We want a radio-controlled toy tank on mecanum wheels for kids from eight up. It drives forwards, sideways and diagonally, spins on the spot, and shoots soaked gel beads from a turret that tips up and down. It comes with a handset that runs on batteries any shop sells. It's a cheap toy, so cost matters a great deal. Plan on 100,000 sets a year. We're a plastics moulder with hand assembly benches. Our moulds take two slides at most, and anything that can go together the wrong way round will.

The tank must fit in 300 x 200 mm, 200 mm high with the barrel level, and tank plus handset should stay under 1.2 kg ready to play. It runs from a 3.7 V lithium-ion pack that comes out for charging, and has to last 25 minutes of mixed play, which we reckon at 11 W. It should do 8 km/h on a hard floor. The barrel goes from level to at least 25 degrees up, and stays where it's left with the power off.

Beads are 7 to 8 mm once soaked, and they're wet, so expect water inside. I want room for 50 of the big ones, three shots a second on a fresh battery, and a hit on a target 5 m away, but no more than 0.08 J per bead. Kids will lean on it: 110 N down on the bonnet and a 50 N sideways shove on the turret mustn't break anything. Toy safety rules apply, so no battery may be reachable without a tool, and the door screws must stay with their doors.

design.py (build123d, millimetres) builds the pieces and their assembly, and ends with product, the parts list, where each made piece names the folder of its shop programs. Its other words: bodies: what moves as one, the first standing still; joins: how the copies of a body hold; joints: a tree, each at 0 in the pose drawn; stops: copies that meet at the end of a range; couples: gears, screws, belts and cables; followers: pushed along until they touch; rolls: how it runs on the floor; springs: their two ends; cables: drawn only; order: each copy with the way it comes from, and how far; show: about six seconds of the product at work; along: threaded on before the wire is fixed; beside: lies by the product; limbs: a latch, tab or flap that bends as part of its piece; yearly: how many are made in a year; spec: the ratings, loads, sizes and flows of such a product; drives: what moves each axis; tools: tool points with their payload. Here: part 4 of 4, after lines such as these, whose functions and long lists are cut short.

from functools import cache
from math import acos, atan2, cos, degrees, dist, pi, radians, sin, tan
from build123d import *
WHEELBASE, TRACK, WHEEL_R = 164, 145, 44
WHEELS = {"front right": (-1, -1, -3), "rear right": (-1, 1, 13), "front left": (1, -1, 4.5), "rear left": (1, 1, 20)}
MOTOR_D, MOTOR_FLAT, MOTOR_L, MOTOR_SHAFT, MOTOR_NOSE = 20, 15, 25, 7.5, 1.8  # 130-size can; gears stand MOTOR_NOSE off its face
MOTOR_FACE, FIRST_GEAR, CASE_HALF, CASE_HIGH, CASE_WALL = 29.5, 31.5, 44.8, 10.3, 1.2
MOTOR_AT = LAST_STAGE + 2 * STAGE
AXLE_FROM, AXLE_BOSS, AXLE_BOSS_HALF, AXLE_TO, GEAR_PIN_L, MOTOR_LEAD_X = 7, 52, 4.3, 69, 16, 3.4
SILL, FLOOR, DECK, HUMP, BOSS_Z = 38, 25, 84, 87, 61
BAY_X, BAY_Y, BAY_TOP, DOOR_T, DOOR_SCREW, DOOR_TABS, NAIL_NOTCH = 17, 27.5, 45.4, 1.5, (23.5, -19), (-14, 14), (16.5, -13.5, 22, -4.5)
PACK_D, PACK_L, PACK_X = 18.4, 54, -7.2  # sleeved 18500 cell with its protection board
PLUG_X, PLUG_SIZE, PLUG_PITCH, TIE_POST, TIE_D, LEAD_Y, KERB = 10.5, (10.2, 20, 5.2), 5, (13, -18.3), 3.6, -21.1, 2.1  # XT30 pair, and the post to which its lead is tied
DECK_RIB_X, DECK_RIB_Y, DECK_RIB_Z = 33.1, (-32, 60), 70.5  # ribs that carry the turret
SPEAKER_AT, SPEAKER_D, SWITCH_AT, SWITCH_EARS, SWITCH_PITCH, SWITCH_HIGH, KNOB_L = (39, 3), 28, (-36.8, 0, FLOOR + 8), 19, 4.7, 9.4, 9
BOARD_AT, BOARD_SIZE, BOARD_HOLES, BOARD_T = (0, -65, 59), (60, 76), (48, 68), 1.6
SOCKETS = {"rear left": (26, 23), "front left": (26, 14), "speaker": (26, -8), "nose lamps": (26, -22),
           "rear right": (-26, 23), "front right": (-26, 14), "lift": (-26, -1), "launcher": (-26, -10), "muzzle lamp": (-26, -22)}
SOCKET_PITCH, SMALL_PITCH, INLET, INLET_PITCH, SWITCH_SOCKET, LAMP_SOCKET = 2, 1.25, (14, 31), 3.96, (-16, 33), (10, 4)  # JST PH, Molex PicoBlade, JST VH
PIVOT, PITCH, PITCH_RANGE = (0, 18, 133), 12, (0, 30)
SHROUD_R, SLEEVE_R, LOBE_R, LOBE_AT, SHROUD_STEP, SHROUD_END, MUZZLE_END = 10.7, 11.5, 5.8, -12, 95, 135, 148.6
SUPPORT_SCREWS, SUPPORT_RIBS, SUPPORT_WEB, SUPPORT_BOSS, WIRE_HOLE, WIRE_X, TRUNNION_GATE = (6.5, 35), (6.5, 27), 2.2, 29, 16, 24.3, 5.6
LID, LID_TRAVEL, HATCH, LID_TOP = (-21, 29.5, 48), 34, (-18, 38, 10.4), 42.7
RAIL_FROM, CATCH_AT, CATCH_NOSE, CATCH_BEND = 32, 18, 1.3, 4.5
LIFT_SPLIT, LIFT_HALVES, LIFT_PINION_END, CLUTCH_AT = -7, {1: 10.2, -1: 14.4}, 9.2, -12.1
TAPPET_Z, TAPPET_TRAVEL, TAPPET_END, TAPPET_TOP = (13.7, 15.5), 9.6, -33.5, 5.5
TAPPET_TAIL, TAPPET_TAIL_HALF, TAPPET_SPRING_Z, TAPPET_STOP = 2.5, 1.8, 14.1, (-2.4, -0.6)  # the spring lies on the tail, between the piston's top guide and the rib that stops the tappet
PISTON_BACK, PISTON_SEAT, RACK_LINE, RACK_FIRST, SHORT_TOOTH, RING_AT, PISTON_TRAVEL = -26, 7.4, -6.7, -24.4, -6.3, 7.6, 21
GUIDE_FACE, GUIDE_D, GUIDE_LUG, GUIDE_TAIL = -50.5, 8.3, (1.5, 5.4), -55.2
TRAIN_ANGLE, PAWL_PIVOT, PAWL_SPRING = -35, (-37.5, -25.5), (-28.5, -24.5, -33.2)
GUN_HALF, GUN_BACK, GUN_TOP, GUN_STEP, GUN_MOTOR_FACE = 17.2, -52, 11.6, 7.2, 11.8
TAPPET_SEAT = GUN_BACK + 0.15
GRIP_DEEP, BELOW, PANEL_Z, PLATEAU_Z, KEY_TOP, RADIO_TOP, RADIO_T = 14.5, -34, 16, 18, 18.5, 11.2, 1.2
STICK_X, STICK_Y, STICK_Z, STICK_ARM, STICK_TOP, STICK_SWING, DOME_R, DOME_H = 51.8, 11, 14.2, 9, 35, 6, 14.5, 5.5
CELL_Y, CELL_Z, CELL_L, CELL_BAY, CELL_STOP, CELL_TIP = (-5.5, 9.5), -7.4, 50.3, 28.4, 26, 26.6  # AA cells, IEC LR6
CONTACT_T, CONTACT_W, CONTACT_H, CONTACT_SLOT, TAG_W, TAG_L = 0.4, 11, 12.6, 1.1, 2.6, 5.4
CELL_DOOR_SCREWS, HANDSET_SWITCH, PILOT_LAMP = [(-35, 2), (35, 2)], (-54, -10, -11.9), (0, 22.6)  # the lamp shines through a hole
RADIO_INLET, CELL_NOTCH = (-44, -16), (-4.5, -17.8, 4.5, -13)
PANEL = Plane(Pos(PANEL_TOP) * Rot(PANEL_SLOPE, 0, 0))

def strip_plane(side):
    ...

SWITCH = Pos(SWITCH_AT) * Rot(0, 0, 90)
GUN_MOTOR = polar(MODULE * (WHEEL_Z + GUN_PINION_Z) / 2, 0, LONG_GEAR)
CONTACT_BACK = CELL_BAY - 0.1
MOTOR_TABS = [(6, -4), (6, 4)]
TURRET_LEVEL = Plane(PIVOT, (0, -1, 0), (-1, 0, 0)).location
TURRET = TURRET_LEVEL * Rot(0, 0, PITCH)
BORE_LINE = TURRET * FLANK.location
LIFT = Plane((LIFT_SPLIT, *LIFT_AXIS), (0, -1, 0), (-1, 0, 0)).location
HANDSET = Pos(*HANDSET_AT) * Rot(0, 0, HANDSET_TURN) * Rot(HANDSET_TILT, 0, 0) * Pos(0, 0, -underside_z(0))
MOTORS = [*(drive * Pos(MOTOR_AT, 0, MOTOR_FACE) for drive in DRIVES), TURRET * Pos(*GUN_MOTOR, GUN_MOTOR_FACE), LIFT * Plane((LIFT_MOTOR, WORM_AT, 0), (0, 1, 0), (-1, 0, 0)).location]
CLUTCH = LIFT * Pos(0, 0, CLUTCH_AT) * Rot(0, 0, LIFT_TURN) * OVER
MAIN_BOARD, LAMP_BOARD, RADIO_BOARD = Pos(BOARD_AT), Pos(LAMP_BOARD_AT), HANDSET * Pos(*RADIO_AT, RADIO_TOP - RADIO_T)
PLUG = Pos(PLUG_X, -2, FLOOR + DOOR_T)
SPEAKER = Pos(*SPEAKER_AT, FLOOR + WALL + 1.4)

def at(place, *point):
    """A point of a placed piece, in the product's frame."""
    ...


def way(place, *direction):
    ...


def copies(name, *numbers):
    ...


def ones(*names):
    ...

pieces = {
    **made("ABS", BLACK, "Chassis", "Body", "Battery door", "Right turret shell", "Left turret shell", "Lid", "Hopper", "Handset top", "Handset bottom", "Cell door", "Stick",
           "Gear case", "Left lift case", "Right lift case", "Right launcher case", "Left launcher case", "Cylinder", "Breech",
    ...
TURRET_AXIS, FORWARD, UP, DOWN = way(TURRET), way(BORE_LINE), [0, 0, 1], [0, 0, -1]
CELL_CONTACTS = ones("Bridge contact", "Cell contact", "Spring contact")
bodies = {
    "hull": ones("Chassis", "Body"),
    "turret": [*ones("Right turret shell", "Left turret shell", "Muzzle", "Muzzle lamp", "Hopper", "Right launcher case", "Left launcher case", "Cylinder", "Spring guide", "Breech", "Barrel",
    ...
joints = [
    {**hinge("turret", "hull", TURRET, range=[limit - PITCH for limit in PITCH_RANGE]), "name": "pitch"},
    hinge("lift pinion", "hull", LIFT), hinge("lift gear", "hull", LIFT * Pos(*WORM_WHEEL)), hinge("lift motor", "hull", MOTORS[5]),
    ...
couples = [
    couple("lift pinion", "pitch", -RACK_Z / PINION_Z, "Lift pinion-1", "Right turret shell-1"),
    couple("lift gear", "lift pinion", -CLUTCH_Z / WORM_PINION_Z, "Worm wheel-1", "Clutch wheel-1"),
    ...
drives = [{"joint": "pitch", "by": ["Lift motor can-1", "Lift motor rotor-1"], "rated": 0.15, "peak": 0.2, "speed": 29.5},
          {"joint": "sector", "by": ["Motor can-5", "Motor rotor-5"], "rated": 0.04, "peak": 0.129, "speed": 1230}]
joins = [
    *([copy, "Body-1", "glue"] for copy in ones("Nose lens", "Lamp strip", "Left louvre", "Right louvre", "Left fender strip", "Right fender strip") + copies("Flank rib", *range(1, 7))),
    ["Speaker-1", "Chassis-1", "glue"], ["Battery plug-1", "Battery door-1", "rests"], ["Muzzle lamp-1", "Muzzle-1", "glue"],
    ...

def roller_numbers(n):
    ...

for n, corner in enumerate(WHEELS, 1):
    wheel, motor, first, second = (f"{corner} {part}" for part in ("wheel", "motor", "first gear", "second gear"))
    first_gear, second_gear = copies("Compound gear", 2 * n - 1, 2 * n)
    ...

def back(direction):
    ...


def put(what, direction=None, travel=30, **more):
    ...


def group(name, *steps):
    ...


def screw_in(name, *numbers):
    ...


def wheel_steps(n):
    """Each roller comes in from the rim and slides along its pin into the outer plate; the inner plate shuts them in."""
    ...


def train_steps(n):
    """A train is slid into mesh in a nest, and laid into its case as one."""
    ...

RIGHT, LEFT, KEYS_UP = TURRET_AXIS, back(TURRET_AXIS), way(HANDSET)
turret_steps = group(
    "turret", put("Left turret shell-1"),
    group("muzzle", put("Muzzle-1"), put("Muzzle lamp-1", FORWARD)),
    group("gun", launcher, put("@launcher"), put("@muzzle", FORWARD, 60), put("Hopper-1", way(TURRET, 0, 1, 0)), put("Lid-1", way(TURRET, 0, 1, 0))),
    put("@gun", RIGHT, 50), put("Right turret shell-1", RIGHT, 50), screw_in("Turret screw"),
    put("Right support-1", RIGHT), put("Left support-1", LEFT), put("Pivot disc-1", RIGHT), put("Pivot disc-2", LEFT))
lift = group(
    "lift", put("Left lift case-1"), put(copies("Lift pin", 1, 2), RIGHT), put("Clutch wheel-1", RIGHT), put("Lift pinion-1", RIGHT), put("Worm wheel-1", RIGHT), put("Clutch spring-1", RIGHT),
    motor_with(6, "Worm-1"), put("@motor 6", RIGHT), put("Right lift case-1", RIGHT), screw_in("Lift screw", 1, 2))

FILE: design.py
top = group(
    "top", put("Body-1"), put(ones("Left louvre", "Right louvre"), way(PANEL.location)), put(ones("Left fender strip", "Right fender strip"), way(strip_plane(1).location)),
    put(copies("Flank rib", *range(1, 7)), UP), put("Deck plate-1", UP), screw_in("Deck screw"),
    put("Lamp strip-1", path=[[0, 0, -10], [0, 4, 0], [0, 0, -40]]), put("Nose lens-1", path=[[0, 8, 0], [0, 0, -40]]), put("Lamp board-1", DOWN), screw_in("Board screw", 5, 6),
    turret_steps, put("@turret", UP, 60), screw_in("Support screw"), lift, put("@lift", DOWN, 50), screw_in("Lift screw", 3, 4))
handset = [
    group("handset top", put("Handset top-1"), put(copies("Stick", 1, 2), back(KEYS_UP), 45), put("Key mat-1", back(KEYS_UP)), put("Radio board-1", back(KEYS_UP)), screw_in("Radio screw")),
    group("handset", put("Handset bottom-1"), put(["Slide switch-2", "Switch knob-2"], KEYS_UP), screw_in("Switch screw", 3, 4),
          put(copies("Door insert", 2, 3), KEYS_UP), put(CELL_CONTACTS, back(KEYS_UP), 40), put("@handset top", KEYS_UP), screw_in("Handset screw"),
          put(copies("AA cell", 1, 2), back(KEYS_UP), 40), put("Cell door-1", back(KEYS_UP)), screw_in("Cell door screw")),
    put("@handset", UP, 100)]
order = [
    put("Chassis-1"), put("Door insert-1", UP), put("Speaker-1", UP), put(["Slide switch-1", "Switch knob-1"], UP), screw_in("Switch screw", 1, 2), put("Cable tie-1", in_place="tied"), put(copies("Gear case", 1, 3), UP),
    *(step for n in (1, 2, 3, 4) for step in train_steps(n)), put(copies("Gear case", 2, 4), UP), screw_in("Gear case screw"),
    put("Main board-1", UP), screw_in("Board screw", 1, 2, 3, 4), top, put("@top", UP, 60), screw_in("Hull screw"),
    *(step for n in (1, 2, 3, 4) for step in wheel_steps(n)),
    put(ones("Battery pack", "Battery plug"), DOWN), put("Battery door-1", path=[[2, 0, 0], [0, 0, -25]], turn={"at": [-BAY_X - 1.75, 0, FLOOR + DOOR_T], "axis": [0, 1, 0], "angle": 25}), screw_in("Door screw"),
    *handset]

# ---- Wires; those from the body and the turret lie in loops, so that the body lifts off far enough to unplug them
WIRE_D, SUPPLY_D, POLES = 0.8, 1.5, ("red plastic", "black plastic")
BOARD_TOP, OVER_PLUGS = BOARD_AT[2] + BOARD_T, BOARD_AT[2] + 14


def wire(pole, *stretches, d=WIRE_D):
    """Each stretch is a body, a frame and corners in that frame; the wire bends round each corner."""
    corners = [(body, Vector(at(frame, *point))) for body, frame, *points in stretches for point in points]
    runs = [b - a for (_, a), (_, b) in zip(corners, corners[1:])]
    points = [(*corners[0], runs[0])]
    for (body, corner), before, after in zip(corners[1:], runs, runs[1:]):
        reach = min(3.2 * d * tan(radians(before.get_angle(after) / 2)), before.length * 0.49, after.length * 0.49)
        points += [(body, corner - before.normalized() * reach, before), (body, corner + after.normalized() * reach, after)]
    points.append((*corners[-1], runs[-1]))
    return {"d": d, "finish": POLES[pole], "through": [[body, [round(v, 2) for v in point], [round(v, 3) for v in run.normalized()]] for body, point, run in points]}


def hull_run(*points):
    return ("hull", Pos(), *points)


def to_socket(name, pole, lane, z):
    """Along the lane x at the height z, across to a socket's pin, and down onto it."""
    x, y = BOARD_AT[0] + SOCKETS[name][0], BOARD_AT[1] + SOCKETS[name][1] + (pole - 0.5) * (SMALL_PITCH if name == "muzzle lamp" else SOCKET_PITCH)
    return hull_run(*([(lane, y, z)] if lane != x else []), (x, y, z), (x, y, BOARD_TOP))


def wheel_wire(corner, pole):
    side, end, _ = WHEELS[corner]
    (tab, up), z = MOTOR_TABS[pole], OVER_PLUGS + pole
    y, low = end * (WHEELBASE / 2 - MOTOR_AT - tab), WHEEL_R + up
    lane, rise = (side * (33 + pole), -34.3) if end < 0 else (side * SOCKETS["rear left"][0], -23 - pole)
    along = [(lane, end * 34.3, low), *([(lane, rise, low)] if end > 0 else [])]
    return wire(pole, hull_run((side * MOTOR_LEAD_X, y - end * 0.2, low), (side * MOTOR_LEAD_X, end * 34.3, low), *along, (lane, rise, z)), to_socket(corner, pole, lane, z))


def down_the_support(u, name, pole):
    """From the trunnion's slot in a slack bow down the right support, through the deck, and under its ribs to a socket."""
    x, y, z, lane = 0.3 - WIRE_X, PIVOT[1] - WIRE_HOLE - u, DECK_RIB_Z - 4 + u, -37 - u
    bow = [(u - 7, -21, 23.5), (u + 14, -30, 23.5), (WIRE_HOLE + u, -43, -x)]
    return [("hull", TURRET_LEVEL, *bow), hull_run((x, y, z), (-30, 24, z), (-43, 24, z), (-43, -40, z), (lane, -56, OVER_PLUGS + 4)), to_socket(name, pole, lane, OVER_PLUGS + 4)]


def launcher_wire(pole):
    (tab, across), u, gap = MOTOR_TABS[pole], pole - 1.5, GUN_HALF + CASE_WALL + 0.7
    v, w, lane = GUN_MOTOR[1] + across, GUN_MOTOR_FACE - MOTOR_L - 2.7, 4.8 - pole
    inside = [(GUN_MOTOR[0] + tab - 0.2, v, w + 1.1), (GUN_MOTOR[0] + 3.6, v, w), (lane, v, w), (lane, -35.8, w), (lane, -35.8, 0), (lane, -42.6, 0)]
    return wire(pole, ("turret", TURRET, *inside, (lane + 0.6, -42.6, gap), (lane + 0.6, -19, gap), (u, -13.5, gap), (u, -7.6, gap), (u, -7.6, 24.3), (u, -13, 24.2)), *down_the_support(u, "launcher", pole))


def muzzle_wire(pole):
    u, gap, w = pole + 0.5, GUN_HALF + CASE_WALL + 0.7, 2.54 * (pole - 0.5)
    shroud = [(SHROUD_END - 2, LOBE_AT - 0.5, w), (124, LOBE_AT, w), (108, pole - 5.2, 5 + pole * 0.6), (52, pole - 5.2, 5 + pole * 0.6), (52, pole - 7.5, gap)]
    return wire(pole, ("turret", TURRET, *shroud, (u - 1.5, pole - 7.5, gap), (u - 1, pole - 7.5, 24.3), (u, -13, 24.2)), *down_the_support(u, "muzzle lamp", pole))


def lift_wire(pole):
    (x, y, z), high, lane = at(MOTORS[5], *MOTOR_TABS[pole], -MOTOR_L - 1.8), OVER_PLUGS + 3 - pole, -17 - pole
    return wire(pole, hull_run((x, y, z), (x, y - 9, z), (x, y - 9, high), (x, -98, high), (lane, -98, high)), to_socket("lift", pole, lane, high))


def speaker_wire(pole):
    x, y, z = at(SPEAKER, 3 * pole - 1.5, -11, 2.55)
    return wire(pole, hull_run((x, y, z), (x, y, DECK_RIB_Z - 4), (x, -26, DECK_RIB_Z - 4), (x, -40, OVER_PLUGS + 3)), to_socket("speaker", pole, x, OVER_PLUGS + 3))


def lamp_wire(pole):
    (x, y, z), high, lane = at(LAMP_BOARD, LAMP_SOCKET[0] + (pole - 0.5) * SOCKET_PITCH, LAMP_SOCKET[1], BOARD_T), OVER_PLUGS - 1, 19 - pole
    return wire(pole, hull_run((x, y, z), (x, y, high), (x, -66 - pole, high), (lane, -66 - pole, high)), to_socket("nose lamps", pole, lane, high))


def supply_wires(pole):
    """Pack to plug, and plug to the board."""
    side = 2 * pole - 1
    (x, y, z), half, tied = at(PLUG, side * PLUG_PITCH / 2, 0, PLUG_SIZE[2] / 2), PLUG_SIZE[1] / 2, (TIE_POST[0] + side * SUPPLY_D / 2, LEAD_Y)
    pack = wire(pole, hull_run((PACK_X + PACK_D / 2, 24 + side, 35.7), (PLUG_X + side + 2, 24 + side, 35.7), (x + 1 - pole, 14.6, z + 0.6), (x, y + half, z)), d=SUPPLY_D)
    inlet = at(MAIN_BOARD, INLET[0] + side * INLET_PITCH / 2, INLET[1], BOARD_T)
    return [pack, wire(pole, hull_run((x, y - half, z), (*tied, z), (*tied, 56), (inlet[0], LEAD_Y, DECK - 4.5), (*inlet[:2], DECK - 4.5), inlet), d=SUPPLY_D)]


def switch_wire(pole):
    (x, y, z), low, lane = at(SWITCH, pole * SWITCH_PITCH, 0, SWITCH_HIGH), 54 + 2 * pole, -22 + pole
    pin = at(MAIN_BOARD, SWITCH_SOCKET[0] + (pole - 0.5) * SOCKET_PITCH, SWITCH_SOCKET[1], BOARD_T)
    return wire(pole, hull_run((x, y, z), (x, y, low), (x, -20, low), (lane, -20, low), (lane, -20, OVER_PLUGS), (*pin[:2], OVER_PLUGS), pin))


def handset_wires():
    """The leads to the board's plug lie in a loop, so that they are plugged in with the shells side by side."""
    (x, y, z), under = HANDSET_SWITCH, RADIO_TOP - RADIO_T
    tags, tab = [(-CONTACT_BACK, cell, TAG_L - 1) for cell in CELL_Y], z + SWITCH_HIGH
    runs = [(0, [tags[0], (-40, y + 4.5, TAG_L - 1), (x + SWITCH_PITCH, y, TAG_L - 1), (x + SWITCH_PITCH, y, tab)])]
    for pole, start in enumerate(([(x, y, tab), (x, y, 3), (x, -24, 3)], [tags[1], (-38, CELL_Y[1], TAG_L - 1), (-38, -2, 2), (-38, -24, 2)])):
        pin, high, low = (RADIO_INLET[0] + (pole - 0.5) * SOCKET_PITCH, RADIO_INLET[1]), 3 - pole, -4 + pole
        runs.append((pole, [*start, (-10 - pole, -24, high), (-10 - pole, -19, low), (-34, -19, low), (*pin, low), (*pin, under)]))
    return [wire(pole, ("hull", HANDSET, *points)) for pole, points in runs]


cables = handset_wires()
for pole in (0, 1):
    cables += [*supply_wires(pole), *(wheel_wire(corner, pole) for corner in WHEELS), *(run(pole) for run in (switch_wire, lift_wire, launcher_wire, muzzle_wire, speaker_wire, lamp_wire))]

product = {
    "name": "RC mecanum-wheel toy tank",
    "yearly": 100000,
    "pieces": pieces, "bodies": bodies, "joins": joins, "joints": joints, "couples": couples, "drives": drives,
    "stops": [*({"joint": "lid", "at": limit, "between": ones("Lid", "Left turret shell")} for limit in (-LID_TRAVEL, 0)),
              *({"joint": "pitch", "at": limit - PITCH, "between": ones("Right turret shell", stop)} for limit, stop in zip(PITCH_RANGE, ("Body", "Deck plate")))],
    "limbs": [{"name": "lid catch", "of": "Lid-1", "box": [[HATCH[0] + LID_TRAVEL, 36.9, HATCH[2] - 2.5], [RAIL_FROM - 0.1, 39.4, HATCH[2] + CATCH_NOSE]],
               "at": at(TURRET, RAIL_FROM, 38, HATCH[2] - 1.2), "axis": way(TURRET, 0, -1, 0), "range": [0, CATCH_BEND]}],
    "followers": [{"joint": "piston", "between": ones("Piston", "Sector gear"), "toward": 1}, {"joint": "tappet", "between": ones("Tappet", "Sector gear"), "toward": 1},
                  {"joint": "pawl", "between": ones("Pawl", "Sector gear"), "toward": 1}],
    "springs": [
        {"copy": "Piston spring-1", "from": ["turret", at(BORE_LINE, 0, 0, GUIDE_FACE)], "to": ["piston", at(BORE_LINE, 0, 0, PISTON_SEAT)]},
        {"copy": "Tappet spring-1", "from": ["turret", at(TURRET, TAPPET_SEAT, TAPPET_TAIL, TAPPET_SPRING_Z)], "to": ["tappet", at(TURRET, TAPPET_END, TAPPET_TAIL, TAPPET_SPRING_Z)]},
        {"copy": "Pawl spring-1", "from": ["turret", at(TURRET, PAWL_SPRING[0], PAWL_SPRING[2], 0)], "to": ["pawl", at(TURRET, *PAWL_SPRING[:2], 0)]},
        {"copy": "Clutch spring-1", "from": ["hull", at(LIFT, 0, 0, LIFT_HALVES[1])], "to": ["lift pinion", at(CLUTCH, 0, 0, -LIFT_PINION_END)]}],
    # it also moves sideways, slantwise and round on the spot, by turning its wheels against each other
    "rolls": {"along": [0, -1, 0], "wheels": [[f"{corner} wheel", *copies("Roller tyre", *roller_numbers(n))] for n, corner in enumerate(WHEELS, 1)]},
    "tools": [{"on": "Muzzle-1", "at": at(BORE_LINE, 0, 0, MUZZLE_END), "payload_kg": 0.02}],
    "beside": ["Handset bottom-1"],
    "order": order,
    # Vehicle rail: the 3.7 V pack, through its plug to the main board's fuse and a 35 A transistor, which the slide switch turns on and which stops everything.
    #   It is laid out for 10 A; all six motors stalled on a full pack draw 8 A.
    #   Six DRV8212P bridges of 4 A feed the four wheel motors, the lift and the launcher, each over its own pair of wires: 1.8 A at a start on a full pack, 3.4 A at a reversal.
    #   A resettable fuse in each motor's lead (0.75 A; the lift's 0.25 A) takes a stalled motor off within seconds.
    #   A voice chip drives the speaker (0.2 A). Transistors switch the lamp board (60 mA) and the muzzle lamp (15 mA). The slide switch feeds a 3.0 V regulator (30 mA) for controller and radio.
    #   Supply wires are 20 AWG, the others 28 AWG. There are no brakes, encoders or sensors; the controller stops all motors when the signal is lost.
    #   The controllers' firmware is left out, and so is the USB lead by which the pack is charged outside the toy
    # Handset rail: two AA cells, 3 V and 30 mA, through its slide switch and a plug to the radio board's fuse.
    "cables": cables,
    "show": [{"light": True, "seconds": 0.3}, {"move": {"roll": 200, "pitch": -PITCH, "left stick": STICK_SWING}, "seconds": 1.5}, {"move": {"pitch": PITCH_RANGE[1] - PITCH, "left stick": 0}, "seconds": 1.2},
             {"move": {"sector": 720}, "seconds": 1.5, "steady": True}, {"move": {"roll": 0, "pitch": 0}, "seconds": 1.5}],
    # The loads are a child's: leaning on the bonnet as in the toy standard's compression test, and pushing the turret from the side.
    "spec": {"grams": 1180, "volts": 3.7, "watts": 11, "run_hours": 0.42, "use": "toy",
             "loads": [{"on": "Body-1", "newtons": 110, "way": DOWN, "at": at(PANEL.location, 0, -20, 0)}, {"on": "Pivot disc-1", "newtons": 50, "way": LEFT}]},
}
